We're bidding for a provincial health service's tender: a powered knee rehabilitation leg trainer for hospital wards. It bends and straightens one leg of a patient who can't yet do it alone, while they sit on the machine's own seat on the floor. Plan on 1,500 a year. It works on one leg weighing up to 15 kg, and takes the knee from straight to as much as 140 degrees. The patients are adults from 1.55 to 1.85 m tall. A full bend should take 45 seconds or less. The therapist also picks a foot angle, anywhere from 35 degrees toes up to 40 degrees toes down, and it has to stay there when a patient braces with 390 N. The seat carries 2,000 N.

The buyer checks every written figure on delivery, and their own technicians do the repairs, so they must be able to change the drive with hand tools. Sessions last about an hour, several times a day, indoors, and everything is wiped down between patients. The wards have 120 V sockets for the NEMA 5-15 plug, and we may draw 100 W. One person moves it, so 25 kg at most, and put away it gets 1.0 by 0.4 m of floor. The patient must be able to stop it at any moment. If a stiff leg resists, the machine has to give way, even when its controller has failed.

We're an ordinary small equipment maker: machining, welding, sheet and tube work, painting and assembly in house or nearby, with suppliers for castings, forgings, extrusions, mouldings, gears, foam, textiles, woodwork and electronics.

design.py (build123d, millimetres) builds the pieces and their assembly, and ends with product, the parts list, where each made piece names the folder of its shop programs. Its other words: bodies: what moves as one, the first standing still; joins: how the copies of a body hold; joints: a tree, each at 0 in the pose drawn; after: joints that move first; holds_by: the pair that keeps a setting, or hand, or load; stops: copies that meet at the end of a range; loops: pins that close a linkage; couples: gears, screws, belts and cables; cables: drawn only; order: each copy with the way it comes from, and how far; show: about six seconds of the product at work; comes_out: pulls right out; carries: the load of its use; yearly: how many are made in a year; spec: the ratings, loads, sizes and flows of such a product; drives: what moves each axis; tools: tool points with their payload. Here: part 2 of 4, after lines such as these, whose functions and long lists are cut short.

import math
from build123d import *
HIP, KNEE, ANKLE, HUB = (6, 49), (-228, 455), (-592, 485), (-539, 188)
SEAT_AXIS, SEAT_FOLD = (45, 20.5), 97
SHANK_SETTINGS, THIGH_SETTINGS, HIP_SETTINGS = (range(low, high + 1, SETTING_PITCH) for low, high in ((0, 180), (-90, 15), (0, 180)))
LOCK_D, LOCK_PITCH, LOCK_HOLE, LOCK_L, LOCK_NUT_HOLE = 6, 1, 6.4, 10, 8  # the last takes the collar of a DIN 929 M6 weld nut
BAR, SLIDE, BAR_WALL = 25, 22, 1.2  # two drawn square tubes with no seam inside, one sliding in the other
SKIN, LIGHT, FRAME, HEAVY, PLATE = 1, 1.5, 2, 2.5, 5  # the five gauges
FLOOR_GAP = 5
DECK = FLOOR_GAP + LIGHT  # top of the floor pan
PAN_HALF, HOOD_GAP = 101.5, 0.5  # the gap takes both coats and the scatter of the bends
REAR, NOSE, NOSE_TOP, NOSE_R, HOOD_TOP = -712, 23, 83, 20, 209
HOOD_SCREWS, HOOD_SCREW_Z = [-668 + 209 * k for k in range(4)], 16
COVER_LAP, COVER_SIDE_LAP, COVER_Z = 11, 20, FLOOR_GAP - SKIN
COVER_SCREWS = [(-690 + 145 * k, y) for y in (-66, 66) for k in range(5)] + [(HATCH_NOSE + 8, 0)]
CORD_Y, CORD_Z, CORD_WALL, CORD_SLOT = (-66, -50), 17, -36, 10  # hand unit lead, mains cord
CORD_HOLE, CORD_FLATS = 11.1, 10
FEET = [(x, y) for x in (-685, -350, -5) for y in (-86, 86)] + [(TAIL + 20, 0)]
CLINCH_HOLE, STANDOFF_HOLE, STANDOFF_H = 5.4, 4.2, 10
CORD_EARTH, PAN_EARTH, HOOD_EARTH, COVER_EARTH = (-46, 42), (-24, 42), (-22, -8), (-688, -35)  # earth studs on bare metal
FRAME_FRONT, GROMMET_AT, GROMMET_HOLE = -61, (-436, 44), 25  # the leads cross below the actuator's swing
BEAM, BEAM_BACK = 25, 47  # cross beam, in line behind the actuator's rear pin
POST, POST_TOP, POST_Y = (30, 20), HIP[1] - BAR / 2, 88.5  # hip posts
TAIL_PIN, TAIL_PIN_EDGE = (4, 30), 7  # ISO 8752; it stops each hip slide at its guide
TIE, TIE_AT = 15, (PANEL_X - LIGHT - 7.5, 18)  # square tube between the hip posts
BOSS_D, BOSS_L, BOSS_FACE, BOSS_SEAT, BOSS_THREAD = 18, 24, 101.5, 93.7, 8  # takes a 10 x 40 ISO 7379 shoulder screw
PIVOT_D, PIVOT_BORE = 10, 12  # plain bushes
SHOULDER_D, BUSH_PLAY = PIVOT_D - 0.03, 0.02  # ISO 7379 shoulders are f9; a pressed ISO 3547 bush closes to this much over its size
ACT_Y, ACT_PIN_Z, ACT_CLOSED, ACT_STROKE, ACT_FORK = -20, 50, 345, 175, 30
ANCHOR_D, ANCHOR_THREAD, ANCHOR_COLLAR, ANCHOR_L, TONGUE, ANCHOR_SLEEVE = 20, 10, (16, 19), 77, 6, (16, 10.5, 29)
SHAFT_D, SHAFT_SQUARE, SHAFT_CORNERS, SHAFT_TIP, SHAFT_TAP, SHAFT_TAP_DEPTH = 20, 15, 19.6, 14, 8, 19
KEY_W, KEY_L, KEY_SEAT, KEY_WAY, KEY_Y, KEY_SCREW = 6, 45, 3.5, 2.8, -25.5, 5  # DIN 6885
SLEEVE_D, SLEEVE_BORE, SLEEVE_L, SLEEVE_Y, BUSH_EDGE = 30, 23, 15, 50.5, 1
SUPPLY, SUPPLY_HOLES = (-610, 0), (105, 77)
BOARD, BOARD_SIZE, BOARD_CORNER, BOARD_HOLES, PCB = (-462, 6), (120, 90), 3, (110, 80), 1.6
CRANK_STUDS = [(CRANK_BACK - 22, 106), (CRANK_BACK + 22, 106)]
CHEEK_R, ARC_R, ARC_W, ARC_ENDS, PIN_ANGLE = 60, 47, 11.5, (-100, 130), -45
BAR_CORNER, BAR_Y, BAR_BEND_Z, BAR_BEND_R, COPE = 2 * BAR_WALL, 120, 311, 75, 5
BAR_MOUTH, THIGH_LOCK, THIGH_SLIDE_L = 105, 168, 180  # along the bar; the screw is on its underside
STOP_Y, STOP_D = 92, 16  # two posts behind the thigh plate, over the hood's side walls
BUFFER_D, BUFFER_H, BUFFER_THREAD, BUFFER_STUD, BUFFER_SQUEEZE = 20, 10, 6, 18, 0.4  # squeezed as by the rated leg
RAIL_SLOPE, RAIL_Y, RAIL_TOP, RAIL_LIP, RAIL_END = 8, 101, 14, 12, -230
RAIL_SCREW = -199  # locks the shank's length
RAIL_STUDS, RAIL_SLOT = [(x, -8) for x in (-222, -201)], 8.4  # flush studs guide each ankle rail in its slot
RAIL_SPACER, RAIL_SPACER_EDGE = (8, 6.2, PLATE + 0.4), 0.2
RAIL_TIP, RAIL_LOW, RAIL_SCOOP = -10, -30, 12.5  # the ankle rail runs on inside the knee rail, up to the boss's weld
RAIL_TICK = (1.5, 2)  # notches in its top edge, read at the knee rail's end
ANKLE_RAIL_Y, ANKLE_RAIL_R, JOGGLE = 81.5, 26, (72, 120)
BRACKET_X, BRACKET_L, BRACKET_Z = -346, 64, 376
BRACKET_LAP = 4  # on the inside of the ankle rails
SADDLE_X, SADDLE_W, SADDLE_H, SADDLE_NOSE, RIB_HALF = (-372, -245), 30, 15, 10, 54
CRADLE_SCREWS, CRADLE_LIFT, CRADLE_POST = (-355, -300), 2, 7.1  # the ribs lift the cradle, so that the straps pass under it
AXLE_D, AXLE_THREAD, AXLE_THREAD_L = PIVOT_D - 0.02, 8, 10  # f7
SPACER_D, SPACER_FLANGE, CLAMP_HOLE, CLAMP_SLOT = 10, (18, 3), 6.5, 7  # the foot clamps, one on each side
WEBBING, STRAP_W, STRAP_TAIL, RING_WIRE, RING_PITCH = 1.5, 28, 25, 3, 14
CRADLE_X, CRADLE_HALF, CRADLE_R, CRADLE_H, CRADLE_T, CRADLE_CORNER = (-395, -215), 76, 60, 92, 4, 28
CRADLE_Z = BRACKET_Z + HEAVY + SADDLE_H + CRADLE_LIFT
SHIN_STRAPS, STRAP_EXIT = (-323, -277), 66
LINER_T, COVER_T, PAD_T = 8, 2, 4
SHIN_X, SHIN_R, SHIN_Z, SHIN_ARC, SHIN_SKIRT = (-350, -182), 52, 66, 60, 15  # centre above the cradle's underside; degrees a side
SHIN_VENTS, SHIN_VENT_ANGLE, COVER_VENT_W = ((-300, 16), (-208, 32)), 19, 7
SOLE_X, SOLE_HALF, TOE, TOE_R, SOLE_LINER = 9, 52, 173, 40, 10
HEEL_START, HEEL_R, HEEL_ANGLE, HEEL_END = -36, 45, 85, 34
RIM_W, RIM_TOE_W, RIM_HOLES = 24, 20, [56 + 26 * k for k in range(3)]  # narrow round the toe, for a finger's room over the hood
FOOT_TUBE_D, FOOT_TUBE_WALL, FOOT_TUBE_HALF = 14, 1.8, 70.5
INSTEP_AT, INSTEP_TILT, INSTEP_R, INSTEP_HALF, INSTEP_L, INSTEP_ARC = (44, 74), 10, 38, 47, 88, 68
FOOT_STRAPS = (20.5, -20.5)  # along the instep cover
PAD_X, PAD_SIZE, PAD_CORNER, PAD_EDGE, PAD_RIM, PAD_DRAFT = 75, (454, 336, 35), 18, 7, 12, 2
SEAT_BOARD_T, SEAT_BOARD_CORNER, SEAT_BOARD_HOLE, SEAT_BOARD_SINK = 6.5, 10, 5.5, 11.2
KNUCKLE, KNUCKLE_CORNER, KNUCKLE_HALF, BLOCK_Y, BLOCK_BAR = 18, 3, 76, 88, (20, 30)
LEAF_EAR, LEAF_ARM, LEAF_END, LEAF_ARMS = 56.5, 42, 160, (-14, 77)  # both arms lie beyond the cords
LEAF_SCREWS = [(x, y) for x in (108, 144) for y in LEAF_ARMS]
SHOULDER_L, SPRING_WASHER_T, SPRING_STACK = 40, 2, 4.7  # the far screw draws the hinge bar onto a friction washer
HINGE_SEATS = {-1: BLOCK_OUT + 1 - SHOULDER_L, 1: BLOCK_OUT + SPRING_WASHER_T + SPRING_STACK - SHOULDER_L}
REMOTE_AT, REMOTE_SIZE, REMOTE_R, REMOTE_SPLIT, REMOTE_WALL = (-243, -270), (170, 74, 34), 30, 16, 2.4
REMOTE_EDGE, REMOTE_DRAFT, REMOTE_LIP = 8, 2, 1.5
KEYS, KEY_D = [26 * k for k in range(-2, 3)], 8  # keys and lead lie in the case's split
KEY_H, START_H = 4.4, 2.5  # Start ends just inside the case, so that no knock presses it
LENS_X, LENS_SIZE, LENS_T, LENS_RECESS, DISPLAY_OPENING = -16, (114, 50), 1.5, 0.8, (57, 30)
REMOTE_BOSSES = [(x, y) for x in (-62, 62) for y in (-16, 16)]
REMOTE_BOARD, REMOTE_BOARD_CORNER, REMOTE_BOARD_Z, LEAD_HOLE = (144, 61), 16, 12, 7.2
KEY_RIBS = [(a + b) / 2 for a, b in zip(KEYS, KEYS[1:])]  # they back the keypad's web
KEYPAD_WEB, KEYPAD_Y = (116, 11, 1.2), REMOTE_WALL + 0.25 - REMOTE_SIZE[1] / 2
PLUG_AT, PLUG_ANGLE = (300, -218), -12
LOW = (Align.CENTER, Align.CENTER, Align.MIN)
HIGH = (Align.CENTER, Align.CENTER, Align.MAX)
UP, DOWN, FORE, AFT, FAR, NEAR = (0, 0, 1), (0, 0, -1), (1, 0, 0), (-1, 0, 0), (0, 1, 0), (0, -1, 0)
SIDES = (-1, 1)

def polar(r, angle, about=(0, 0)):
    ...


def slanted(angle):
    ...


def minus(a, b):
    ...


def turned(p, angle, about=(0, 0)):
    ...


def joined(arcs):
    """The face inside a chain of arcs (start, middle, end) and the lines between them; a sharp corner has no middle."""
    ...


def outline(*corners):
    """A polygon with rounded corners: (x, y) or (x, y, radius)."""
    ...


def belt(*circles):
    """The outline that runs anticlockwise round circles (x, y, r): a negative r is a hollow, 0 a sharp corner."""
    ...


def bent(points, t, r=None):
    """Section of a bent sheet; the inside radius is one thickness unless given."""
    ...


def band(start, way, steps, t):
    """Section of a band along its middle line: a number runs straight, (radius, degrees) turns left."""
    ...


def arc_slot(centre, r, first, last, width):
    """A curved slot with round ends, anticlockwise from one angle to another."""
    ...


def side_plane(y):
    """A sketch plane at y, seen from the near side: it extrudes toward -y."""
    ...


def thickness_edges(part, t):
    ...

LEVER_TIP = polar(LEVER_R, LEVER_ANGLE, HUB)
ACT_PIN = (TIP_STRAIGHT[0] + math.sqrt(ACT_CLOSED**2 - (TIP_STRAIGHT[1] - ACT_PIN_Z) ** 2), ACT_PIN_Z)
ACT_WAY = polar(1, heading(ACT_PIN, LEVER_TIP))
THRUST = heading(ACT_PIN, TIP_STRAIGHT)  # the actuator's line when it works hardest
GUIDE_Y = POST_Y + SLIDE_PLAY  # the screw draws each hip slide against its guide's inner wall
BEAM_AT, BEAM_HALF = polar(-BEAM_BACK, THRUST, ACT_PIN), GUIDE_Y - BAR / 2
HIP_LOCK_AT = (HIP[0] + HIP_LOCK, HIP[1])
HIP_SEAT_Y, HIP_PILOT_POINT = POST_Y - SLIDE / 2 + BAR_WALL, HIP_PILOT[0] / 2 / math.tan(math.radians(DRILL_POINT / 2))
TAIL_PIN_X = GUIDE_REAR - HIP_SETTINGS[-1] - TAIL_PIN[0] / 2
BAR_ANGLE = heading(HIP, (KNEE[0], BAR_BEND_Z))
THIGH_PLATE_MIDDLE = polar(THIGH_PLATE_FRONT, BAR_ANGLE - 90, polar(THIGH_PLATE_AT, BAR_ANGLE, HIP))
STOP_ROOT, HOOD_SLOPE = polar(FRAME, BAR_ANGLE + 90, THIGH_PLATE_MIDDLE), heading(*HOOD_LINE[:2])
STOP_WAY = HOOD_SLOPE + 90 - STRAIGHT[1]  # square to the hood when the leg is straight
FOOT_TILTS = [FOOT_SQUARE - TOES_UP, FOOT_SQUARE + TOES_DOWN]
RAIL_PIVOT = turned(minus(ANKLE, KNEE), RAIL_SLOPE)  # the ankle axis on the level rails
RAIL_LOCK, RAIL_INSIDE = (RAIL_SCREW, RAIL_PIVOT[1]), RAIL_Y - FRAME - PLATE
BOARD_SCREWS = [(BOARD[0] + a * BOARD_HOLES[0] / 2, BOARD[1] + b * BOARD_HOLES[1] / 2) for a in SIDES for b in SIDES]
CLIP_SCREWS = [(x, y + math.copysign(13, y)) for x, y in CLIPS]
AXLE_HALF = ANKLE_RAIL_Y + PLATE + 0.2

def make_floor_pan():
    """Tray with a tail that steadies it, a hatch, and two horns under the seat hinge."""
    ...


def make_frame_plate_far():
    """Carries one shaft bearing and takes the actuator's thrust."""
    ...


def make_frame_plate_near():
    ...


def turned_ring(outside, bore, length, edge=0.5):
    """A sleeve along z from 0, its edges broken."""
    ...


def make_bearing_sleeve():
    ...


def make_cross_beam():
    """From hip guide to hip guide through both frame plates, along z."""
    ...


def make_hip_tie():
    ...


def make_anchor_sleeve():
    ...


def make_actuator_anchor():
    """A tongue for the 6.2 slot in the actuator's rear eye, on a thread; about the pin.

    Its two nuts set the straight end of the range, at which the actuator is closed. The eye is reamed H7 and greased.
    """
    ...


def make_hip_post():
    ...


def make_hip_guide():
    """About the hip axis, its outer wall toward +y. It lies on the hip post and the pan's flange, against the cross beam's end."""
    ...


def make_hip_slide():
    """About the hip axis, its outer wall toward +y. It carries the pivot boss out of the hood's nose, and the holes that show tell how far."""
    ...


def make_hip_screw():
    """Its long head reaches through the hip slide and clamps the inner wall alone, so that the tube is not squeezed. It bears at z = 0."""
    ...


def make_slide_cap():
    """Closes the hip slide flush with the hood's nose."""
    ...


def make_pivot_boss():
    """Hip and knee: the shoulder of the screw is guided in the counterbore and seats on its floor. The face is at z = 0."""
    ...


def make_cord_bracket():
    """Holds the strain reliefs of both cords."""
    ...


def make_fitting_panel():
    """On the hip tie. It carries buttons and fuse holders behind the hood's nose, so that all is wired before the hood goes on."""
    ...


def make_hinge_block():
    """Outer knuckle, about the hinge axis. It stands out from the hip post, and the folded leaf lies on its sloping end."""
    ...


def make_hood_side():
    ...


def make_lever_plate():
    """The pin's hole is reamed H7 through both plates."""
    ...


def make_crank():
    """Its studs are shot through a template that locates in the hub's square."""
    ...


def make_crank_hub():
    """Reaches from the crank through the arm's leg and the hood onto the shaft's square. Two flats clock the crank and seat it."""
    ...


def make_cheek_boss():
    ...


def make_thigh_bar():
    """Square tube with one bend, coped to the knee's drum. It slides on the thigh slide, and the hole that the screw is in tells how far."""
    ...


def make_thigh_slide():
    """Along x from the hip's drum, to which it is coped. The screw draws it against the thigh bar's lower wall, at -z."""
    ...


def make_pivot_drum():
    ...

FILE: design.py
# ================================================================ calf frame
def make_knee_rail_far():
    """Wide plate with a lip that stiffens it and covers the ankle rail."""
    with BuildPart() as rail:
        with BuildSketch(side_plane(RAIL_Y)):
            add(belt((RAIL_END + 3, -29, 3), (-160, -38, 20), (-36, -82, -60), (0, 0, RAIL_TOP), (-22, RAIL_TOP, 0),
                     (-22, RAIL_TOP - 6, 0), (-26, RAIL_TOP - 6, 0), (-26, RAIL_TOP - 2 * FRAME, 0), (RAIL_END, RAIL_TOP - 2 * FRAME, 0)))
            for places, d in (([(0, 0)], BOSS_D + 0.1), (RAIL_STUDS, 6), ([RAIL_LOCK], LOCK_HOLE)):
                with Locations(*places):
                    Circle(d / 2, mode=Mode.SUBTRACT)
        extrude(amount=FRAME)
        with BuildSketch(Plane.YZ.offset(RAIL_END)):
            add(bent([(RAIL_Y, RAIL_TOP - 5), (RAIL_Y, RAIL_TOP), (RAIL_Y - RAIL_LIP, RAIL_TOP)], FRAME))
        extrude(amount=-26 - RAIL_END)
    return rail.part


def make_knee_rail_near():
    with BuildPart() as rail:
        add(mirror(make_knee_rail_far(), Plane.XZ, mode=Mode.PRIVATE))
    return rail.part


SHANK_HOLES = [minus((RAIL_SCREW + out, RAIL_PIVOT[1]), RAIL_PIVOT) for out in SHANK_SETTINGS]


def ankle_rail(side):
    """Arched over the arm's step and cranked out to the knee rail, which slides along it; about the ankle axis. Each carries a foot clamp."""
    (tip, low), (end, top), knee = (minus(p, RAIL_PIVOT) for p in ((RAIL_TIP, RAIL_LOW), (RAIL_END, RAIL_TOP - 2 * FRAME - 0.5), (0, 0)))
    (first_stud, level), (last_stud, _) = (minus(stud, RAIL_PIVOT) for stud in RAIL_STUDS)
    screw, pin, run = SHANK_HOLES[0][0], polar(ARC_R, PIN_ANGLE + RAIL_SLOPE), last_stud + SHANK_SETTINGS[-1] - first_stud
    with BuildPart() as rail:
        with BuildSketch(Plane.XY.offset(-60)):
            add(bent([(-30, ANKLE_RAIL_Y), (JOGGLE[0], ANKLE_RAIL_Y), (JOGGLE[1], RAIL_INSIDE), (knee[0], RAIL_INSIDE)], PLATE))
        extrude(amount=120)
        with BuildSketch(Plane.XZ):
            add(belt((0, 0, ANKLE_RAIL_R), (*pin, 11), (70, -21, -20), (screw, 26, 40), (screw + 35, low - 40, -40), (tip - 6, low + 6, 6), (tip - 2, top - 2, 2),
                     (136, top + 20, -20), (70, -48, 90)))
            for places, d in (([(0, 0)], PIVOT_D + 0.1), (SHANK_HOLES, LOCK_D), ([knee], 2 * RAIL_SCOOP), ([pin], CLAMP_HOLE)):
                with Locations(*places):
                    Circle(d / 2, mode=Mode.SUBTRACT)
            with Locations((first_stud + run / 2, level)):
                SlotOverall(run + RAIL_SPACER[0] + 0.2, RAIL_SLOT, mode=Mode.SUBTRACT)
            with Locations(*[(end + out, top) for out in SHANK_SETTINGS[1:]]):
                Rectangle(RAIL_TICK[0], 2 * RAIL_TICK[1], mode=Mode.SUBTRACT)
        extrude(amount=RAIL_Y, both=True, mode=Mode.INTERSECT)
        if side < 0:
            mirror(about=Plane.XZ, mode=Mode.REPLACE)
    return rail.part


def make_ankle_rail_far():
    return ankle_rail(1)


def make_ankle_rail_near():
    return ankle_rail(-1)


def make_rail_spacer():
    """Runs in the ankle rail's slot, and keeps the stud's nut from clamping it."""
    return turned_ring(*RAIL_SPACER, RAIL_SPACER_EDGE)


def make_cradle_bracket():
    """The U under the calf that joins the ankle rails, so that the cradle keeps its place to the foot."""
    slope, wide = math.radians(RAIL_SLOPE), BRACKET_L / 2 + 6
    high = [KNEE[1] + (RAIL_LOW + BRACKET_LAP) / math.cos(slope) + (KNEE[0] - BRACKET_X - x) * math.tan(slope) - BRACKET_Z for x in (-wide, wide)]
    with BuildPart() as bracket:
        with BuildSketch(Plane.YZ):
            add(bent([(-RAIL_INSIDE, high[0]), (-RAIL_INSIDE, 0), (RAIL_INSIDE, 0), (RAIL_INSIDE, high[0])], HEAVY))
        extrude(amount=BRACKET_L, both=True)
        with BuildSketch(Plane.XZ):
            add(outline((-BRACKET_L / 2, -1), (BRACKET_L / 2, -1), (BRACKET_L / 2, 8), (wide, high[1], 4), (-wide, high[0], 4), (-BRACKET_L / 2, 8)))
        extrude(amount=RAIL_INSIDE, both=True, mode=Mode.INTERSECT)
    return bracket.part


def make_saddle():
    """Channel on the bracket, with a rib at each end and two standoffs for the cradle."""
    with BuildPart() as saddle:
        with BuildSketch(Plane.YZ.offset(SADDLE_X[0])):
            add(bent([(SADDLE_W / 2, 0), (SADDLE_W / 2, SADDLE_H), (-SADDLE_W / 2, SADDLE_H), (-SADDLE_W / 2, 0)], FRAME))
        extrude(amount=SADDLE_X[1] - SADDLE_X[0])
        with BuildSketch(Plane.XZ):
            add(outline((BRACKET_X + BRACKET_L / 2, 0), (SADDLE_X[1], 0), (SADDLE_X[1], SADDLE_H - SADDLE_NOSE)))
        extrude(amount=SADDLE_W, both=True, mode=Mode.SUBTRACT)
        with Locations(*[(x, 0, SADDLE_H) for x in CRADLE_SCREWS]):
            Hole(CRADLE_POST / 2, FRAME)
    return saddle.part


def make_saddle_rib():
    """The cradle lies in two of these, which take the leg's weight and its roll; about the cradle's underside."""
    low = -CRADLE_LIFT - SADDLE_NOSE
    with BuildPart() as rib:
        with BuildSketch(Plane.YZ) as section:
            half = [(SADDLE_W / 2 + 3, low, 6), (RIB_HALF, 4, 4), (RIB_HALF, CRADLE_R, 0)]
            add(outline(*[(s * y, z, r) for s in SIDES for y, z, r in half[::s]]))
            with Locations((0, CRADLE_R)):
                SlotOverall(2 * CRADLE_HALF, 2 * CRADLE_R, mode=Mode.SUBTRACT)
            fillet(section.vertices().group_by(Axis.Y)[-1], 1)
        extrude(amount=FRAME / 2, both=True)
    return rib.part


def make_ankle_axle():
    """Ground bar along z; the cap nuts seat on its shoulders."""
    with BuildPart() as axle:
        Cylinder(AXLE_THREAD / 2, 2 * (AXLE_HALF + AXLE_THREAD_L))
        chamfer(axle.edges().filter_by(GeomType.CIRCLE), 0.8)
        Cylinder(AXLE_D / 2, 2 * AXLE_HALF)
        chamfer(axle.edges().filter_by(GeomType.CIRCLE).group_by(SortBy.RADIUS)[-1], 0.3)
    return axle.part


SPACER_L = ANKLE_RAIL_Y - FOOT_TUBE_HALF


def make_clamp_spacer():
    """Reaches through the cheek's slot from the ankle rail; its flange bears on the foot's quadrant."""
    with BuildPart() as spacer:
        Cylinder(SPACER_FLANGE[0] / 2, SPACER_FLANGE[1], align=LOW)
        Cylinder(SPACER_D / 2, SPACER_L, align=LOW)
        Cylinder(CLAMP_HOLE / 2, SPACER_L, align=LOW, mode=Mode.SUBTRACT)
        rims = spacer.edges().filter_by(GeomType.CIRCLE).group_by(Axis.Z)
        chamfer(rims[0] + rims[-1], 0.3)
    return spacer.part


def trough(inset, t, top, x0, x1, corner, slots, hole):
    """A U-shaped shell inside the cradle's outer face, with slots for the straps and holes for the screws."""
    half, r = CRADLE_HALF - inset, CRADLE_R - inset - t
    with BuildPart() as shell:
        with BuildSketch(Plane.YZ.offset(x0)):
            add(bent([(-half, top), (-half, inset), (half, inset), (half, top)], t, r))
        extrude(amount=x1 - x0)
        fillet(thickness_edges(shell, t), corner)
        with BuildSketch(Plane.XZ):
            with Locations(*[(x, sum(slots) / 2) for x in SHIN_STRAPS]):
                RectangleRounded(STRAP_W + 3, slots[1] - slots[0], 1.5)
        extrude(amount=half, both=True, mode=Mode.SUBTRACT)
        with Locations(*[(x, 0, inset + t) for x in CRADLE_SCREWS]):
            Hole(hole / 2, t)
    return shell.part


def make_cradle():
    """The standoffs pass through it, so that the screws hold it down without crushing it."""
    return trough(0, CRADLE_T, CRADLE_H, *CRADLE_X, CRADLE_CORNER, (STRAP_EXIT - 3, STRAP_EXIT + 7), CRADLE_POST + 0.4)


def make_calf_liner():
    return trough(CRADLE_T, LINER_T, CRADLE_H + 2, CRADLE_X[0] - 2, CRADLE_X[1] + 2, CRADLE_CORNER + 2, (STRAP_EXIT + 1, STRAP_EXIT + 15), 13)


def arch(r, t, flat, arc, skirt, length, corner, vents=(), vent_angle=0):
    """A cover along x: outer radius r about z = 0, a flat crown, straight skirts, and pairs of vents (place, length)."""
    middle = r - t / 2
    start = polar(-skirt, 180 - arc, polar(middle, 90 - arc, (flat / 2, 0)))
    crown = [(middle, arc), flat, (middle, arc)] if flat else [(middle, 2 * arc)]
    with BuildPart() as cover:
        with BuildSketch(Plane.YZ):
            add(band(start, 180 - arc, [skirt, *crown, skirt] if skirt else crown, t))
        extrude(amount=length / 2, both=True)
        fillet(thickness_edges(cover, t), corner)
        for x, long in vents:
            for s in SIDES:
                with BuildSketch(Plane(origin=(x, s * flat / 2, 0), x_dir=FORE, z_dir=(0, *polar(1, 90 - s * vent_angle)))):
                    SlotOverall(long, COVER_VENT_W)
                extrude(amount=r + 1, mode=Mode.SUBTRACT)
    return cover.part


SHIN_MIDDLE, SHIN_L = sum(SHIN_X) / 2, SHIN_X[1] - SHIN_X[0]


def make_shin_cover():
    return arch(SHIN_R, COVER_T, 0, SHIN_ARC, SHIN_SKIRT, SHIN_L, 14, [(x - SHIN_MIDDLE, long) for x, long in SHIN_VENTS], SHIN_VENT_ANGLE)


def make_shin_pad():
    return arch(SHIN_R - COVER_T, PAD_T, 0, SHIN_ARC, SHIN_SKIRT, SHIN_L + 2, 14)


WRAP = RING_WIRE / 2 + WEBBING / 2  # webbing round a ring's bar
SHIN_STRAP_R, SHIN_KINK = SHIN_R + WEBBING / 2, (CRADLE_HALF + WEBBING / 2, STRAP_EXIT)
SHIN_SLOPE = 90 - math.degrees(math.acos(SHIN_STRAP_R / SHIN_KINK[0]))  # from the cradle's slot up to the cover
SHIN_RUN, SHIN_RING_RUN = math.sqrt(SHIN_KINK[0] ** 2 - SHIN_STRAP_R**2), 34
LAP = WEBBING + 0.6  # with the pile of hook and loop between


def doubled_back(run, r, turn):
    """Steps of a strap's tail, from the ring back over a run and an arc (r, turn) of the strap, at the end of which it lies on it."""
    wider = (2 * WRAP - LAP) / (1 - math.cos(math.radians(turn)))
    return [run - wider * math.sin(math.radians(abs(turn))), (r + LAP + wider, turn)]


def make_shin_strap():
    """Sewn round the ring, under the cradle, over the shin, through the ring and back onto itself. About the cradle's underside."""
    kink, r = 90 - SHIN_SLOPE, CRADLE_R + WEBBING / 2
    lost = WRAP * math.tan(math.radians(kink / 2))
    wall, flat = STRAP_EXIT - CRADLE_R - lost, 2 * (CRADLE_HALF - CRADLE_R)
    bar = polar(SHIN_RING_RUN, SHIN_SLOPE, (-SHIN_KINK[0], STRAP_EXIT))
    start = polar(-7, SHIN_SLOPE, polar(2 * WRAP, SHIN_SLOPE + 90, bar))
    short = SHIN_RUN - SHIN_RING_RUN - RING_PITCH
    with BuildPart() as strap:
        with BuildSketch(Plane.YZ):
            add(band(start, SHIN_SLOPE, [7, (WRAP, -180), SHIN_RING_RUN - lost, (WRAP, kink), wall, (r, 90), flat, (r, 90), wall, (WRAP, kink),
                                         SHIN_RUN - lost, (SHIN_STRAP_R, 2 * SHIN_SLOPE), short, (WRAP, -180),
                                         *doubled_back(short, SHIN_STRAP_R, -2 * SHIN_SLOPE), STRAP_TAIL], WEBBING))
        extrude(amount=STRAP_W / 2, both=True)
    return strap.part


# ================================================================ foot, about the ankle axis
INSTEP = Plane(origin=(INSTEP_AT[0], 0, INSTEP_AT[1]), x_dir=(*polar(1, 90 + INSTEP_TILT)[:1], 0, polar(1, 90 + INSTEP_TILT)[1]),
               z_dir=(polar(1, INSTEP_TILT)[0], 0, polar(1, INSTEP_TILT)[1]))  # x toward the toes, z away from the sole
INSTEP_FLAT = 2 * (INSTEP_HALF - INSTEP_R)

def sole_distance(along):
    """From the middle of the instep arch back to the sole's rear face, and the height at which a strap meets it."""
    x, z = polar(along, 90 + INSTEP_TILT, INSTEP_AT)
    run = (x - SOLE_X) / math.cos(math.radians(INSTEP_TILT))
    return run, z - run * math.sin(math.radians(INSTEP_TILT))


def sole(front, t, half, toe):
    """A layer of the sole, front ahead of the plate's rear face: flat down to the heel, which curls forward."""
    with BuildPart() as layer:
        with BuildSketch(Plane.XZ):
            add(band((SOLE_X + front + t / 2, toe), -90, [toe - HEEL_START, (HEEL_R - front - t / 2, HEEL_ANGLE), HEEL_END], t))
        extrude(amount=half, both=True)
        fillet(thickness_edges(layer, t).group_by(Axis.Z)[-1], TOE_R - SOLE_HALF + half)
        fillet(thickness_edges(layer, t).group_by(Axis.X)[-1], HEEL_END - 2)
    return layer.part


def make_sole_plate():
    with BuildPart() as plate:
        add(sole(0, LIGHT, SOLE_HALF, TOE))
        with BuildSketch(Plane.YZ.offset(SOLE_X)):
            with Locations(*[(s * INSTEP_HALF, sole_distance(along)[1]) for s in SIDES for along in FOOT_STRAPS]):
                SlotOverall(STRAP_W + 6, 3.5, rotation=90)
        extrude(amount=LIGHT, mode=Mode.SUBTRACT)
    return plate.part


def make_sole_liner():
    low, high = sole_distance(FOOT_STRAPS[1])[1], sole_distance(FOOT_STRAPS[0])[1]
    with BuildPart() as liner:
        add(sole(LIGHT, SOLE_LINER, SOLE_HALF - 1, TOE - 1))
        with BuildSketch(Plane.YZ.offset(SOLE_X)):
            with Locations(*[(s * SOLE_HALF, z + 1) for s in SIDES for z in (low, high)]):
                RectangleRounded(14, STRAP_W + 5, 1)  # the straps pass here
        extrude(amount=LIGHT + SOLE_LINER, mode=Mode.SUBTRACT)
    return liner.part


def make_foot_rim():
    """Stiffens the sole from behind and carries its tube."""
    with BuildPart() as rim:
        with BuildSketch(Plane.YZ.offset(SOLE_X - RIM_W)):
            add(bent([(SOLE_HALF, HEEL_START), (SOLE_HALF, TOE), (-SOLE_HALF, TOE), (-SOLE_HALF, HEEL_START)], FRAME, TOE_R - FRAME))
        extrude(amount=RIM_W)
        fillet(thickness_edges(rim, FRAME).group_by(Axis.X)[0], 10)
        with BuildSketch(Plane.XZ):
            back, narrow, low = SOLE_X - RIM_W - 4, SOLE_X - RIM_TOE_W, RIM_HOLES[-1] + 8
            add(outline((back, low), (narrow, low + 20, 10), (narrow, TOE + 1), (back, TOE + 1)))
            Circle(FOOT_TUBE_D / 2 + 0.1)
            with Locations(*[(SOLE_X - RIM_W / 2, z) for z in RIM_HOLES]):
                Circle(4)
        extrude(amount=SOLE_HALF, both=True, mode=Mode.SUBTRACT)
    return rim.part


def make_foot_tube():
    return turned_ring(FOOT_TUBE_D, FOOT_TUBE_D - 2 * FOOT_TUBE_WALL, 2 * FOOT_TUBE_HALF, 0)


def make_quadrant():
    """The ends of its slot are the foot's stops."""
    last, first = (PIN_ANGLE - tilt for tilt in FOOT_TILTS)
    with BuildPart() as quadrant:
        with BuildSketch(Plane.XZ):
            add(belt((0, 0, 13), (*polar(ARC_R, first), 10), (*polar(ARC_R, last), 10)))
            add(arc_slot((0, 0), ARC_R, first, last, 20))
            add(arc_slot((0, 0), ARC_R - 10, first + 15, last - 15, 20))
            add(arc_slot((0, 0), ARC_R, first - 1.1, last + 1.1, CLAMP_SLOT), mode=Mode.SUBTRACT)
            Circle(FOOT_TUBE_D / 2 + 0.1, mode=Mode.SUBTRACT)
        extrude(amount=PLATE)
    return quadrant.part


def make_instep_cover():
    return arch(INSTEP_R - WEBBING / 2, COVER_T, INSTEP_FLAT, INSTEP_ARC, 0, INSTEP_L, 12, [(6, 64)], 20)


def make_instep_pad():
    return arch(INSTEP_R - WEBBING / 2 - COVER_T, PAD_T, INSTEP_FLAT, INSTEP_ARC - 4, 0, INSTEP_L + 2, 5)


def strap_depth(along):
    """How far behind the instep arch a foot strap crosses the back of the sole."""
    return sole_distance(along)[0] + STRAP_W / 2 * math.tan(math.radians(INSTEP_TILT)) + WEBBING / 2


FOOT_RING_GAP = 4  # from the arch to the ring's front bar


def foot_strap(along):
    """Sewn round the ring, behind the sole, over the instep, through the ring and back onto itself."""
    depth, bar, r = strap_depth(along), FOOT_RING_GAP + RING_PITCH, WEBBING * 1.5
    with BuildPart() as strap:
        with BuildSketch(Plane.YZ):
            add(band((INSTEP_HALF + 2 * WRAP, -bar - 6), 90, [6, (WRAP, 180), depth - bar - r, (r, -90), 2 * (INSTEP_HALF - r), (r, -90), depth - r,
                                                          (INSTEP_R, -90), INSTEP_FLAT, (INSTEP_R, -90), FOOT_RING_GAP, (WRAP, 180),
                                                          *doubled_back(FOOT_RING_GAP, INSTEP_R, 90), INSTEP_FLAT, (INSTEP_R + LAP, 90), STRAP_TAIL], WEBBING))
        extrude(amount=STRAP_W / 2, both=True)
    return strap.part


def make_toe_strap():
    return foot_strap(FOOT_STRAPS[0])


def make_instep_strap():
    return foot_strap(FOOT_STRAPS[1])


# ================================================================ seat
PAD_MIDDLE = PAD_X + PAD_SIZE[0] / 2
SEAT_BOARD = (PAD_SIZE[0] - 2 * PAD_RIM, PAD_SIZE[1] - 2 * PAD_RIM)


def leaf_recess():
    with BuildPart() as recess:
        with BuildSketch():
            with Locations(*[(LEAF_END + 1.5, y) for y in LEAF_ARMS]):
                RectangleRounded(LEAF_END + 13.5 - PAD_X, LEAF_ARM + 3, 10, align=(Align.MAX, Align.CENTER))
        extrude(amount=SEAT_BOARD_T + PLATE + 1.2, taper=PAD_DRAFT)
    return recess.part


def make_seat_pad():
    """Self-skinning foam, with recesses for the board and the arms of the hinge leaf."""
    with BuildPart() as pad:
        with BuildSketch():
            with Locations((PAD_MIDDLE, 0)):
                RectangleRounded(*PAD_SIZE[:2], PAD_CORNER)
        extrude(amount=PAD_SIZE[2], taper=PAD_DRAFT)
        fillet(pad.edges().group_by(Axis.Z)[-1], PAD_EDGE)
        with BuildSketch():
            with Locations((PAD_MIDDLE, 0)):
                RectangleRounded(SEAT_BOARD[0] + 1, SEAT_BOARD[1] + 1, SEAT_BOARD_CORNER + 0.5)
        extrude(amount=SEAT_BOARD_T, taper=PAD_DRAFT, mode=Mode.SUBTRACT)
        add(leaf_recess(), mode=Mode.SUBTRACT)
    return pad.part


def make_seat_board():
    with BuildPart() as board:
        with BuildSketch():
            with Locations((PAD_MIDDLE, 0)):
                RectangleRounded(*SEAT_BOARD, SEAT_BOARD_CORNER)
        extrude(amount=SEAT_BOARD_T)
        with Locations(*[Plane(origin=(x, y, 0), z_dir=DOWN) for x, y in LEAF_SCREWS]):
            CounterSinkHole(SEAT_BOARD_HOLE / 2, SEAT_BOARD_SINK / 2, SEAT_BOARD_T, 90)
    return board.part


def make_hinge_leaf():
    """A fork under the seat pad; it leaves the near side free for the cords. Folded up, its ear lies against the far hinge block."""
    (a, b), (c, d) = ((y - LEAF_ARM / 2, y + LEAF_ARM / 2) for y in LEAF_ARMS)
    neck, throat = KNUCKLE_HALF - 0.5, PAD_X - 8
    with BuildPart() as leaf:
        with BuildSketch():
            add(outline((SEAT_AXIS[0], a, 2), (LEAF_END, a, 10), (LEAF_END, b, 10), (throat, b, 7), (throat, c, 7), (LEAF_END, c, 10), (LEAF_END, d, 10),
                        (LEAF_EAR, d, 2), (LEAF_EAR, neck, 2.5), (SEAT_AXIS[0], neck, 2)))
            with Locations(*LEAF_SCREWS):
                Circle(2.5, mode=Mode.SUBTRACT)
        extrude(amount=PLATE)
    return leaf.part


def make_hinge_bar():
    """Middle knuckle, along y about the hinge axis; a shoulder screw seats in each end."""
    with BuildPart() as bar:
        with BuildSketch(Plane.XZ):
            RectangleRounded(KNUCKLE, KNUCKLE, KNUCKLE_CORNER)
        extrude(amount=KNUCKLE_HALF, both=True)
        for s, seat in HINGE_SEATS.items():
            with Locations(Plane(origin=(0, s * KNUCKLE_HALF, 0), z_dir=(0, s, 0))):
                for d, deep in ((PIVOT_D + 0.1, 0), (BOSS_THREAD, 16), (6.8, 20)):
                    Cylinder(d / 2, KNUCKLE_HALF - seat + deep, align=HIGH, mode=Mode.SUBTRACT)
    return bar.part


# ================================================================ hand unit
def remote_body(way, inset=0.0, roof=None):
    """The case above (1) or below (-1) its split, shrunk by inset."""
    high = (REMOTE_SIZE[2] - REMOTE_SPLIT if way > 0 else REMOTE_SPLIT) - (inset if roof is None else roof)
    with BuildPart() as body:
        with BuildSketch(Plane.XY.offset(REMOTE_SPLIT)):
            RectangleRounded(REMOTE_SIZE[0] - 2 * inset, REMOTE_SIZE[1] - 2 * inset, REMOTE_R - inset)
        extrude(amount=way * high, taper=REMOTE_DRAFT)
        fillet(body.edges().group_by(Axis.Z)[-1 if way > 0 else 0], REMOTE_EDGE - inset)
    return body.part


def remote_openings(way, reach=4):
    """Half of each key hole and of the lead's hole, open toward the other shell."""
    with BuildPart() as openings:
        for plane, places, d in ((side_plane(-REMOTE_SIZE[1] / 2), KEYS, KEY_D + 0.4), (Plane.YZ.offset(REMOTE_SIZE[0] / 2), [0], LEAD_HOLE)):
            with BuildSketch(plane):
                with Locations(*[(u, REMOTE_SPLIT) for u in places]):
                    Circle(d / 2)
                with Locations(*[(u, REMOTE_SPLIT - way * 1.5) for u in places]):
                    Rectangle(d, 3)
            extrude(amount=reach, both=True)
    return openings.part


def remote_step(inset, high):
    with BuildPart() as step:
        with BuildSketch(Plane.XY.offset(REMOTE_SPLIT)):
            RectangleRounded(REMOTE_SIZE[0] - 2 * inset, REMOTE_SIZE[1] - 2 * inset, REMOTE_R - inset)
        extrude(amount=high)
    return step.part


def make_remote_top():
    ceiling = REMOTE_SIZE[2] - REMOTE_WALL
    with BuildPart() as top:
        add(remote_body(1))
        add(remote_body(1, REMOTE_WALL), mode=Mode.SUBTRACT)
        add(remote_step(REMOTE_WALL / 2, REMOTE_LIP + 0.2), mode=Mode.SUBTRACT)
        add(remote_openings(1), mode=Mode.SUBTRACT)
        with Locations(*[(x, y, REMOTE_BOARD_Z) for x, y in REMOTE_BOSSES]):
            Cone(2.9, 3.1, ceiling - REMOTE_BOARD_Z + 0.1, align=LOW)
            Cone(1.2, 1, ceiling - REMOTE_BOARD_Z, align=LOW, mode=Mode.SUBTRACT)
        with BuildSketch(Plane.XY.offset(REMOTE_SIZE[2])):
            with Locations((LENS_X, 0)):
                SlotOverall(LENS_SIZE[0] + 0.4, LENS_SIZE[1] + 0.4)
        extrude(amount=-LENS_RECESS, mode=Mode.SUBTRACT)
        with BuildSketch(Plane.XY.offset(ceiling)):
            with Locations((LENS_X, 0)):
                RectangleRounded(*DISPLAY_OPENING, 2)
        extrude(amount=REMOTE_WALL, mode=Mode.SUBTRACT)
    return top.part


REMOTE_SCREW_Z = REMOTE_BOARD_Z - PCB - 2


def make_remote_bottom():
    with BuildPart() as bottom:
        add(remote_body(-1))
        add(remote_step(REMOTE_WALL / 2 + 0.1, REMOTE_LIP))
        add(remote_body(-1, REMOTE_WALL), mode=Mode.SUBTRACT)
        add(remote_step(REMOTE_WALL, REMOTE_LIP), mode=Mode.SUBTRACT)
        add(remote_openings(-1), mode=Mode.SUBTRACT)
        with Locations(*[(x, y, 0) for x, y in REMOTE_BOSSES]):
            Cone(5.3, 4.9, REMOTE_BOARD_Z - PCB, align=LOW)
            Cone(3.5, 3.2, REMOTE_SCREW_Z, align=LOW, mode=Mode.SUBTRACT)
            Cylinder(1.65, REMOTE_BOARD_Z, align=LOW, mode=Mode.SUBTRACT)
        with BuildSketch(Plane.XY.offset(REMOTE_WALL - 0.4)):
            with Locations(*[(x, KEYPAD_Y + KEYPAD_WEB[2] + 1.1) for x in KEY_RIBS]):
                Rectangle(4, 2.2)
        extrude(amount=REMOTE_SPLIT + 1, taper=0.6)
        with BuildSketch(Plane.XY.offset(REMOTE_WALL)):
            with Locations(*[(x, KEYPAD_Y + 0.4) for x in KEY_RIBS]):
                Rectangle(2, 3)
        extrude(amount=REMOTE_SPLIT - KEYPAD_WEB[1] / 2 - 0.2 - REMOTE_WALL, taper=0.6)
    return bottom.part


def make_lens():
    with BuildPart() as lens:
        with BuildSketch():
            SlotOverall(*LENS_SIZE)
        extrude(amount=LENS_T)
    return lens.part


def make_keypad():
    """Five keys on one silicone web: start, stop, mode, more, less."""
    with BuildPart() as keypad:
        with BuildSketch():
            RectangleRounded(*KEYPAD_WEB[:2], 2)
        extrude(amount=-KEYPAD_WEB[2])
        for places, high in ((KEYS[:1], START_H), (KEYS[1:], KEY_H)):
            with Locations(*[(x, 0) for x in places]):
                Cone(KEY_D / 2, KEY_D / 2 - 0.1, high, align=LOW)
            fillet(keypad.edges().group_by(Axis.Z)[-1], 1)
    return keypad.part


def circuit_board(size, corner, holes, d):
    with BuildPart() as board:
        with BuildSketch():
            RectangleRounded(*size, corner)
            with Locations(*holes):
                Circle(d / 2, mode=Mode.SUBTRACT)
        extrude(amount=PCB)
    return board.part


def make_remote_board():
    return circuit_board(REMOTE_BOARD, REMOTE_BOARD_CORNER, REMOTE_BOSSES, 3.2)


def make_main_board():
    return circuit_board(BOARD_SIZE, BOARD_CORNER, [minus(p, BOARD) for p in BOARD_SCREWS], 3.2)


# ================================================================ bought parts
def hexagon(flats, low, high):
    with BuildPart() as prism:
        with BuildSketch(Plane.XY.offset(low)):
            RegularPolygon(flats / 2, 6, major_radius=False)
        extrude(amount=high - low)
    return prism.part


def button_screw(d, length):
    """ISO 7380."""
    head, high, key = {3: (5.7, 1.65, 2), 4: (7.6, 2.2, 2.5), 6: (10.5, 3.3, 4), 8: (14, 4.4, 5)}[d]
    with BuildPart() as screw:
        with BuildSketch(Plane.XZ):
            add(joined([(p, None, p) for p in ((0, -length), (d / 2, -length), (d / 2, 0), (head / 2, 0))]
                       + [((head / 2, 0.15 * high), (0.39 * head, 0.68 * high), (0.22 * head, high)), ((0, high), None, (0, high))]))
        revolve()
        add(hexagon(key, 0.35 * high, high), mode=Mode.SUBTRACT)
    return screw.part


def make_lock_screw():
    """ISO 7380-2 M6, with a flange."""
    with BuildPart() as screw:
        Cylinder(6.8, 1.1, align=LOW)
        add(button_screw(LOCK_D, LOCK_L))
    return screw.part


def countersunk_screw(d, length):
    """ISO 10642."""
    with BuildPart() as screw:
        Cone(d / 2, 1.12 * d, 0.62 * d, align=HIGH)
        Cylinder(d / 2, length, align=HIGH)
        add(hexagon(0.6 * d, -0.45 * d, 0), mode=Mode.SUBTRACT)
    return screw.part


def pan_screw(d, length):
    """ISO 7045, and tapping screws."""
    with BuildPart() as screw:
        Cylinder(0.94 * d, 0.8 * d, align=LOW)
        fillet(screw.edges().sort_by(Axis.Z)[-1], 0.4 * d)
        Cylinder(d / 2, length, align=HIGH)
        with Locations(*[Location((0, 0, 0.8 * d), (0, 0, a)) for a in (0, 90)]):
            Box(d, 0.2 * d, 0.8 * d, mode=Mode.SUBTRACT)
    return screw.part


def set_screw(d, length):
    """ISO 4026."""
    with BuildPart() as screw:
        Cylinder(d / 2, length, align=HIGH)
        chamfer(screw.edges().sort_by(Axis.Z)[0], 0.12 * d)
        add(hexagon(d / 2, -0.4 * length, 0), mode=Mode.SUBTRACT)
    return screw.part


def nut(d, flats, high, collar=0.0):
    with BuildPart() as body:
        add(hexagon(flats, 0, high))
        if collar:
            Cylinder(0.47 * flats, high + collar, align=LOW)
        Cylinder(d / 2, high + collar, align=LOW, mode=Mode.SUBTRACT)
    return body.part


def make_cap_nut():
    """DIN 1587 M8."""
    with BuildPart() as cap:
        Cylinder(6.15, 16, align=LOW)
        fillet(cap.edges().sort_by(Axis.Z)[-1], 6)
        add(hexagon(13, 0, 6.4))
        Cylinder(4, 9.6, align=LOW, mode=Mode.SUBTRACT)
    return cap.part


def washer(outside, bore, t):
    return turned_ring(outside, bore, t, 0)


def rod(d, length):
    with BuildPart() as body:
        Cylinder(d / 2, length, align=LOW)
    return body.part


def make_clinch_nut():
    with BuildPart() as body:
        Cylinder(3.95, 2, align=LOW)
        Cylinder(CLINCH_HOLE / 2, 0.9, align=HIGH)
        Cylinder(2, 6, mode=Mode.SUBTRACT)
    return body.part


def make_weld_nut():
    """DIN 929 M6, its collar below z = 0."""
    with BuildPart() as body:
        add(hexagon(11, 0, 5))
        Cylinder(LOCK_NUT_HOLE / 2 - 0.05, 0.7, align=HIGH)
        Cylinder(LOCK_D / 2, 12, mode=Mode.SUBTRACT)
    return body.part


def make_tail_pin():
    """ISO 8752, about its middle; its slot faces +x."""
    d, length = TAIL_PIN
    with BuildPart() as pin:
        Cylinder(d / 2, length)
        chamfer(pin.edges().filter_by(GeomType.CIRCLE), 0.4)
        Cylinder(d / 2 - 0.8, length, mode=Mode.SUBTRACT)
        with Locations((d / 2, 0)):
            Box(d, 0.5, length, mode=Mode.SUBTRACT)
    return pin.part


def make_rubber_foot():
    with BuildPart() as foot:
        Cone(8.4, 10, FLOOR_GAP, align=HIGH)
    return foot.part


def shoulder_screw(length):
    """ISO 7379, 10 across, M8: the shoulder ends at z = 0."""
    with BuildPart() as screw:
        with Locations((0, 0, length)):
            Cylinder(8, 7, align=LOW)
        chamfer(screw.edges().sort_by(Axis.Z)[-1], 0.6)
        add(hexagon(5, length + 2.8, length + 7), mode=Mode.SUBTRACT)
        Cylinder(SHOULDER_D / 2, length, align=LOW)
        Cylinder(3.1, 2.8, align=HIGH)
        with Locations((0, 0, -2.8)):
            Cylinder(4, 10.2, align=HIGH)
        chamfer(screw.edges().sort_by(Axis.Z)[0], 0.75)
    return screw.part


def flanged_bush(bore, outside, length, flange, t):
    """Rolled steel with a PTFE lining, sold oversize for an H7 seat. The flange seats on z = 0."""
    with BuildPart() as bush:
        Cylinder(outside / 2, length - t, align=HIGH)
        chamfer(bush.edges().sort_by(Axis.Z)[0], 0.4)
        Cylinder(flange / 2, t, align=LOW)
        Cylinder((bore + BUSH_PLAY) / 2, 2 * length, mode=Mode.SUBTRACT)
    return bush.part


def make_key():
    with BuildPart() as key:
        with BuildSketch():
            SlotOverall(KEY_L, KEY_W)
        extrude(amount=KEY_W)
    return key.part


def make_set_collar():
    """DIN 705 A 20, its set screw toward +x."""
    with BuildPart() as collar:
        add(turned_ring(32, SHAFT_D + 0.02, 14))
        with Locations(Location((0, 0, 7), (0, 90, 0))):
            Cylinder(3, 16, align=LOW, mode=Mode.SUBTRACT)
    return collar.part


def weld_stud(d, length):
    """ISO 13918 PT, welded on at z = 0."""
    with BuildPart() as stud:
        Cylinder(d / 2 + 0.75, 1, align=LOW)
        Cylinder(d / 2, length, align=LOW)
        chamfer(stud.edges().sort_by(Axis.Z)[-1], 0.1 * d)
    return stud.part


def make_disc_springs():
    """Four DIN 2093 A 20: two nested pairs, rim to rim, as fitted."""
    cone = SPRING_STACK / 2 - 2 * 1.1
    with BuildPart() as stack:
        with BuildSketch(Plane.XZ):
            add(outline((5.1, 0), (10, cone), (10, SPRING_STACK - cone), (5.1, SPRING_STACK)))
        revolve()
    return stack.part


def make_grommet():
    """For a 25 hole in a 2 mm plate, which lies below z = 0."""
    with BuildPart() as grommet:
        with Locations((0, 0, 1), (0, 0, -FRAME - 1)):
            Cylinder(GROMMET_HOLE / 2 + 3, 2)
        fillet(grommet.edges(), 0.8)
        Cylinder(GROMMET_HOLE / 2, FRAME, align=HIGH)
        Cylinder(GROMMET_HOLE / 2 - 3, 10, mode=Mode.SUBTRACT)
    return grommet.part


def carriage_bolt(length):
    """DIN 603 M6."""
    with BuildPart() as bolt:
        with BuildSketch(Plane.XZ):
            add(joined([((0, 0), None, (0, 0)), ((8, 0), (4.4, 2.6), (0, 3.5))]))
        revolve()
        Box(6, 6, 4, align=HIGH)
        Cylinder(3, length, align=HIGH)
    return bolt.part


def make_clamp_lever():
    """Its seat lies on z = 0, and its arm points to +x."""
    with BuildPart() as lever:
        for x, z, wide, high in ((0, 18.2, 11.5, 9.2), (19, 22.4, 10, 7.8), (41, 31.2, 11.8, 8.1), (63, 35.3, 12.6, 7.4)):
            with BuildSketch(Plane((x, 0, z), x_dir=FAR, z_dir=FORE)):
                Ellipse(wide / 2, high / 2)
        loft()
        with Locations((0, 0, 4.5)):
            Cone(9.25, 8.1, 21.5, align=LOW)
        Cylinder(6.75, 4.5, align=LOW)
        Cylinder(3, 12, align=LOW, mode=Mode.SUBTRACT)
    return lever.part


def make_stop_buffer():
    """Rubber on a steel disc, which seats on z = 0; the stud points to -z."""
    with BuildPart() as buffer:
        Cylinder(BUFFER_D / 2, BUFFER_H, align=LOW)
        fillet(buffer.edges().sort_by(Axis.Z)[-1], 1.5)
        Cylinder(BUFFER_THREAD / 2, BUFFER_STUD, align=HIGH)
        chamfer(buffer.edges().sort_by(Axis.Z)[0], 0.6)
    return buffer.part


def make_strap_ring():
    """Its two long bars lie along x, RING_PITCH apart in y."""
    with BuildPart() as ring:
        with BuildLine() as path:
            add(outline(*[(a * (STRAP_W / 2 + 3.5), b * RING_PITCH / 2, 3) for a, b in ((-1, -1), (1, -1), (1, 1), (-1, 1))]).edges())
        with BuildSketch(Plane.YZ):
            with Locations((RING_PITCH / 2, 0)):
                Circle(RING_WIRE / 2)
        sweep(path=path.wire())
    return ring.part


ACT_GEARBOX, ACT_MOTOR_OFF, ACT_MOTOR_END, ACT_GLAND, ACT_SLOT, ACT_EYE = (18, 63), 46, 155, 8, 6.2, PIVOT_D + BUSH_PLAY


def make_actuator_case():
    """Rear eye at the origin, rod along +z; the motor lies beside the tube, toward +y."""
    top = ACT_CLOSED - 22
    with BuildPart() as case:
        with BuildSketch(Plane.XY.offset(ACT_GEARBOX[0])):
            with Locations((0, ACT_MOTOR_OFF / 2)):
                SlotCenterToCenter(ACT_MOTOR_OFF, 52, rotation=90)
        extrude(amount=ACT_GEARBOX[1] - ACT_GEARBOX[0])
        fillet(case.edges().group_by(Axis.Z)[0] + case.edges().group_by(Axis.Z)[-1], 2.5)
        with Locations((0, ACT_MOTOR_OFF, ACT_GEARBOX[1])):
            Cylinder(21, ACT_MOTOR_END - ACT_GEARBOX[1], align=LOW)  # 24 V brushed motor
        fillet(case.edges().sort_by(Axis.Z)[-1], 3)
        Box(28, 28, ACT_GEARBOX[0], align=LOW)
        with Locations(Location((0, 0, 0), (90, 0, 0))):
            Cylinder(14, 28)
            Cylinder(ACT_EYE / 2, 28, mode=Mode.SUBTRACT)
        with Locations((0, 0, 12)):
            Box(28, ACT_SLOT, 28, align=HIGH, mode=Mode.SUBTRACT)
        with Locations((0, ACT_MOTOR_OFF, ACT_MOTOR_END)):
            Cylinder(5, ACT_GLAND, align=LOW)
        with Locations((0, 0, top)):
            Cylinder(19, top - ACT_GEARBOX[1], align=HIGH)
            Cylinder(20.5, 14, align=HIGH)  # end cap with the wiper
            Cylinder(12.65, top - ACT_GEARBOX[1], align=HIGH, mode=Mode.SUBTRACT)
    return case.part


def make_actuator_rod():
    """About its eye."""
    with BuildPart() as ram:
        with Locations((0, 0, 12.5)):
            Cylinder(12.5, ACT_CLOSED + 12.5 - ACT_GEARBOX[1], align=HIGH)
        chamfer(ram.edges().sort_by(Axis.Z)[-1], 2)
        with Locations((0, 0, -10.5)):
            Box(25, ACT_SLOT, 25, align=LOW, mode=Mode.SUBTRACT)
        with Locations(Location((0, 0, 0), (90, 0, 0))):
            Cylinder(ACT_EYE / 2, 30, mode=Mode.SUBTRACT)
    return ram.part


def make_sensor_body():
    """16 mm potentiometer: its front seats on z = 0, the lugs point to -y."""
    with BuildPart() as body:
        Cylinder(8.25, 8.5, align=HIGH)
        with Locations((0, -6.25, -2.6)):
            Box(14, 12.5, 1.4)
        with Locations(*[(x, -8.75, -3.55) for x in (-5, 0, 5)]):
            Box(2.2, 17.5, 0.5)
        Cylinder(3.5, 7, align=LOW)
        with Locations((7.8, 0, 0.5)):
            Box(0.9, 2.4, 2)
        with Locations((0, 0, -1.5)):
            Cylinder(3.06, 9, align=LOW, mode=Mode.SUBTRACT)
    return body.part


def make_sensor_spindle():
    """Its flat faces +x."""
    with BuildPart() as spindle:
        with Locations((0, 0, 20)):
            Cylinder(3, 21.4, align=HIGH)
        with Locations((1.5, 0, 20)):
            Box(3, 6, 10, align=(Align.MIN, Align.CENTER, Align.MAX), mode=Mode.SUBTRACT)
    return spindle.part


TERMINAL_Y = [-40.75 + 9.5 * k for k in range(7)]  # L, N, earth, two minus, two plus


def make_supply():
    """129 x 97 x 30, the screw terminals at +x under their cover."""
    with BuildPart() as supply:
        with Locations((-8.5, 0, 0)):
            Box(112, 97, 30, align=LOW)
        Box(129, 97, 1.5, align=LOW)
        with Locations((55, TERMINAL_Y[3], 0)):
            Box(15, 68, 17, align=LOW)
            with GridLocations(0, 9.5, 1, 8):
                Box(15, 1.5, 28.3, align=LOW)
        with Locations(*[(56, y, 17) for y in TERMINAL_Y]):
            Cylinder(3.3, 2.5, align=LOW)
        with Locations((56, TERMINAL_Y[3], 28.3)):
            Box(17, 68, 1.2, align=LOW)
        with Locations((-8.5, 0, 30)):
            with GridLocations(12, 12, 8, 7):
                Cylinder(3, 2, mode=Mode.SUBTRACT)
        with GridLocations(*SUPPLY_HOLES, 2, 2):
            Cylinder(3.5, 3, align=LOW)
            Cylinder(1.5, 3, align=LOW, mode=Mode.SUBTRACT)
    return supply.part


def make_push_button():
    with BuildPart() as button:
        Cylinder(7, 1.5, align=LOW)
        chamfer(button.edges().sort_by(Axis.Z)[-1], 0.8)
        Cylinder(4.5, 1.8, align=LOW)
        Cylinder(6, 12, align=HIGH)
        Cylinder(5, 18, align=HIGH)
        with Locations((-2.5, 0, -18), (2.5, 0, -18)):
            Box(0.5, 2.2, 5, align=HIGH)
    return button.part


def make_fuse_holder():
    with BuildPart() as holder:
        Cylinder(7, 2, align=LOW)
        Cylinder(5, 3, align=LOW)
        with Locations((0, 0, 3)):
            Box(7, 1.2, 2, mode=Mode.SUBTRACT)
        Cylinder(6, 10, align=HIGH)
        Cylinder(5, 26, align=HIGH)
        with Locations((-2.5, 0, -26), (2.5, 0, -26)):
            Box(0.5, 2.8, 5, align=HIGH)
    return holder.part


def make_strain_relief():
    """Snap-in bushing, its head on z = 0."""
    with BuildPart() as bush:
        Cylinder(CORD_HOLE / 2 - 0.1, LIGHT + 0.1, align=HIGH)
        with Locations((0, 0, -9)):
            Cone(CORD_HOLE / 2 - 0.9, CORD_HOLE / 2 + 0.5, 9 - LIGHT - 0.1, align=LOW)
        Box(20, CORD_FLATS - 0.2, 30, mode=Mode.INTERSECT)
        with BuildSketch():
            Circle(7.05)
            Rectangle(15, 12.4, mode=Mode.INTERSECT)
        extrude(amount=6)
        Cylinder(3.05, 20, mode=Mode.SUBTRACT)
    return bush.part


def make_bend_relief():
    """Moulded on the hand unit's lead; its groove takes the case wall, from z = 0 down."""
    with BuildPart() as relief:
        Cone(4.8, 3.6, 8, align=LOW)
        Cylinder(LEAD_HOLE / 2 - 0.05, 3, align=HIGH)
        with Locations((0, 0, -2.8)):
            Cylinder(5, 2, align=HIGH)
        Cylinder(3.05, 20, mode=Mode.SUBTRACT)
    return relief.part


def make_ring_terminal():
    with BuildPart() as terminal:
        with BuildSketch():
            Circle(4)
            Rectangle(8, 2.8, align=(Align.MIN, Align.CENTER))
            Circle(2.15, mode=Mode.SUBTRACT)
        extrude(amount=0.75)
        with BuildSketch(Plane.YZ.offset(7)):
            with Locations((0, 2.15)):
                Circle(2.15)
                Circle(1.3, mode=Mode.SUBTRACT)
        extrude(amount=10)
    return terminal.part


def make_cable_clip():
    """P-clip: the harness runs along y over the origin, the screw stands at x = 13."""
    with BuildPart() as clip:
        with BuildSketch(Plane.XZ):
            with Locations((0, 6.2)):
                Circle(6.2)
            Rectangle(18, 2.4, align=(Align.MIN, Align.MIN))
            with Locations((0, 6.2)):
                Circle(5, mode=Mode.SUBTRACT)
        extrude(amount=5, both=True)
        with Locations((13, 0)):
            Cylinder(2.2, 10, mode=Mode.SUBTRACT)
    return clip.part


def make_display():
    with BuildPart() as display:
        Box(61, 37, 2, align=HIGH)
        with Locations((0, 0, -2)):
            Box(64, 42, 1.2, align=HIGH)
        with Locations((29, 0, -3.2)):
            Box(5, 12, 4, align=HIGH)
    return display.part


def make_plug():
    """NEMA 5-15P: its face on z = 0, the cord toward +z."""
    with BuildPart() as plug:
        with BuildSketch():
            RectangleRounded(26, 27, 8)
        extrude(amount=5)
        with BuildSketch(Plane.XY.offset(5)):
            RectangleRounded(26, 27, 8)
        with BuildSketch(Plane.XY.offset(26)):
            RectangleRounded(13, 11, 4.5)
        loft()
        with Locations((0, 0, 26)):
            Cone(5, 3.6, 14, align=LOW)
        Box(18, 20, 1, align=LOW, mode=Mode.SUBTRACT)
    return plug.part


def make_plug_pins():
    with BuildPart() as pins:
        with Locations((-6.35, 5.2), (6.35, 5.2)):
            Box(1.5, 6.35, 17.5, align=HIGH)
        with Locations((0, -6.7)):
            Cylinder(2.4, 20.6, align=HIGH)
        Box(18, 20, 1, align=LOW)  # the bridge that carries them, moulded into the plug
    return pins.part


# ================================================================ places
def facing(origin, z, x=None):
    """A place whose z axis points the given way."""
    return Plane(origin=origin, z_dir=z, x_dir=x or (FAR if abs(z[0]) > 0.9 else FORE)).location


def on_axis(axis, y, way, x=None):
    """On a cross axis at y, with z pointing to the near (-1) or far (1) side."""
    return facing((axis[0], y, axis[1]), (0, way, 0), x)


def spot(axis, y=0.0):
    return [axis[0], y, axis[1]]


RAILS = Pos(*spot(KNEE)) * Rot(0, RAIL_SLOPE, 0)
RAIL_LOCK_AT, *RAIL_STUDS_AT = [turned((KNEE[0] + x, KNEE[1] + z), -RAIL_SLOPE, KNEE) for x, z in (RAIL_LOCK, *RAIL_STUDS)]
THIGH_SLIDES = [facing(spot(HIP, s * BAR_Y), slanted(BAR_ANGLE - 90), slanted(BAR_ANGLE)) for s in SIDES]
THIGH_LOCK_AT = polar(BAR / 2, BAR_ANGLE + 90, polar(THIGH_LOCK, BAR_ANGLE, HIP))
ACT_Z, ACT_X = (ACT_WAY[0], 0, ACT_WAY[1]), (ACT_WAY[1], 0, -ACT_WAY[0])
ANCHOR = facing(spot(ACT_PIN, ACT_Y), slanted(THRUST), slanted(THRUST - 90))
SLEEVE_ENDS = [s * ANCHOR_SLEEVE[2] / 2 - BEAM_BACK for s in SIDES]
FORK_Y = [ACT_Y + s * (ACT_FORK + PLATE) / 2 for s in SIDES]
PIN_ENDS = ((ACT_PIN, ACT_Y + ACT_FORK / 2), (LEVER_TIP, FORK_Y[1] + PLATE / 2))
FOOT = Pos(*spot(ANKLE)) * INSTEP.location
REMOTE = Pos(*REMOTE_AT, 0)
PLUG = facing((*PLUG_AT, 13.5), (*polar(-1, PLUG_ANGLE), 0), (*polar(1, PLUG_ANGLE - 90), 0))

SHIN_RING = polar(WRAP, SHIN_SLOPE + 90, polar(SHIN_RING_RUN + RING_PITCH / 2, SHIN_SLOPE, (-SHIN_KINK[0], CRADLE_Z + STRAP_EXIT)))
THIGH_PLATE = facing(spot(THIGH_PLATE_MIDDLE), slanted(BAR_ANGLE - 90), slanted(BAR_ANGLE))
STOPS = [facing(spot(STOP_ROOT, s * STOP_Y), slanted(STOP_WAY), slanted(STOP_WAY - 90)) for s in SIDES]
CRANK_BOLTS = [(HUB[0] + x, HUB[1] + z) for x, z in CRANK_STUDS]
BOARD_Z, HOOD_TAG_Z, TAG_T = COVER_Z + STANDOFF_H, NOSE_TOP - SKIN - 1, 0.75

if __name__ == "__main__":
    hood_side, sleeve, crank_hub, post, boss, block = make_hood_side(), make_bearing_sleeve(), make_crank_hub(), make_hip_post(), make_pivot_boss(), make_hinge_block()
    lever_plate, crank, cheek_boss, bar, drum, shin_strap = make_lever_plate(), make_crank(), make_cheek_boss(), make_thigh_bar(), make_pivot_drum(), make_shin_strap()
    clinch, foot, shoulder, ring = make_clinch_nut(), make_rubber_foot(), shoulder_screw(SHOULDER_L), make_strap_ring()
    bush, main_bush = flanged_bush(PIVOT_D, PIVOT_BORE, 9, 18, 1), flanged_bush(SHAFT_D, SLEEVE_BORE, 16.5, 30, 1.5)
    button, fuse, relief, terminal, clip = make_push_button(), make_fuse_holder(), make_strain_relief(), make_ring_terminal(), make_cable_clip()
    m3, m4, m4_nut, m6_nut, panel_nut = pan_screw(3, 6), button_screw(4, 6), nut(4, 7, 3.2, 1.8), nut(6, 10, 5.2, 1.8), nut(12, 14, 3)
    m6_washer, m8_washer, lock_screw, weld_nut = washer(12, 6.4, 1.6), washer(16, 8.4, 1.6), make_lock_screw(), make_weld_nut()
    guide, hip_slide, thigh_slide, spacer = make_hip_guide(), make_hip_slide(), make_thigh_slide(), make_rail_spacer()
    assembly = Compound(children=[
        Location() * make_floor_pan(),  # Floor pan-1
        Location() * make_frame_plate_near(),  # Near frame plate-1
        Location() * make_frame_plate_far(),  # Far frame plate-1
        *[on_axis(HUB, s * SLEEVE_Y, s) * sleeve for s in SIDES],  # Bearing sleeve
        on_axis(BEAM_AT, -BEAM_HALF, 1, slanted(THRUST)) * make_cross_beam(),  # Cross beam-1
        ANCHOR * Pos(0, 0, SLEEVE_ENDS[0]) * make_anchor_sleeve(),  # Anchor sleeve-1
        ANCHOR * make_actuator_anchor(),  # Actuator anchor-1
        ANCHOR * Pos(0, 0, SLEEVE_ENDS[1]) * nut(ANCHOR_THREAD, 16, 8.4),  # Anchor nut-1
        ANCHOR * facing((0, 0, SLEEVE_ENDS[0]), DOWN) * nut(ANCHOR_THREAD, 16, 8.4, 3),  # Anchor lock nut-1
        *[Pos(HIP[0], s * POST_Y, DECK) * post for s in SIDES],  # Hip post
        on_axis(TIE_AT, POST[1] / 2 - POST_Y, 1) * make_hip_tie(),  # Hip tie-1
        *[facing(spot(HIP, s * GUIDE_Y), (0, 0, s)) * guide for s in SIDES],  # Hip guide
        *[on_axis(HIP_LOCK_AT, s * BEAM_HALF, -s) * weld_nut for s in SIDES],  # Guide nut
        *[facing(spot(HIP, s * POST_Y), (0, 0, s)) * hip_slide for s in SIDES],  # Hip slide
        *[facing((NOSE - LIGHT, s * POST_Y, HIP[1]), FORE) * make_slide_cap() for s in SIDES],  # Slide cap
        *[Pos(HIP[0] + TAIL_PIN_X, s * POST_Y, HIP[1]) * make_tail_pin() for s in SIDES],  # Tail pin
        *[on_axis(HIP_LOCK_AT, s * HIP_SEAT_Y, s) * make_hip_screw() for s in SIDES],  # Hip screw
        *[on_axis(axis, s * BOSS_FACE, s) * boss for axis in (HIP, KNEE) for s in SIDES],  # Pivot boss
        Pos(CORD_WALL, sum(CORD_Y) / 2, DECK) * make_cord_bracket(),  # Cord bracket-1
        Location() * make_fitting_panel(),  # Fitting panel-1
        *[Pos(*spot(SEAT_AXIS, s * BLOCK_Y)) * block for s in SIDES],  # Hinge block
        *[on_axis((x, HOOD_SCREW_Z), s * (PAN_HALF - LIGHT), -s) * clinch for s in SIDES for x in HOOD_SCREWS],  # Pan nut
        *[Pos(x, y, DECK) * clinch for x, y in COVER_SCREWS],  # Cover nut
        *[Pos(x, y, FLOOR_GAP) * rod(4, 12) for x, y in (CORD_EARTH, PAN_EARTH, *CLIP_SCREWS)],  # Pan stud
        *[Pos(x, y, FLOOR_GAP) * foot for x, y in FEET],  # Rubber foot
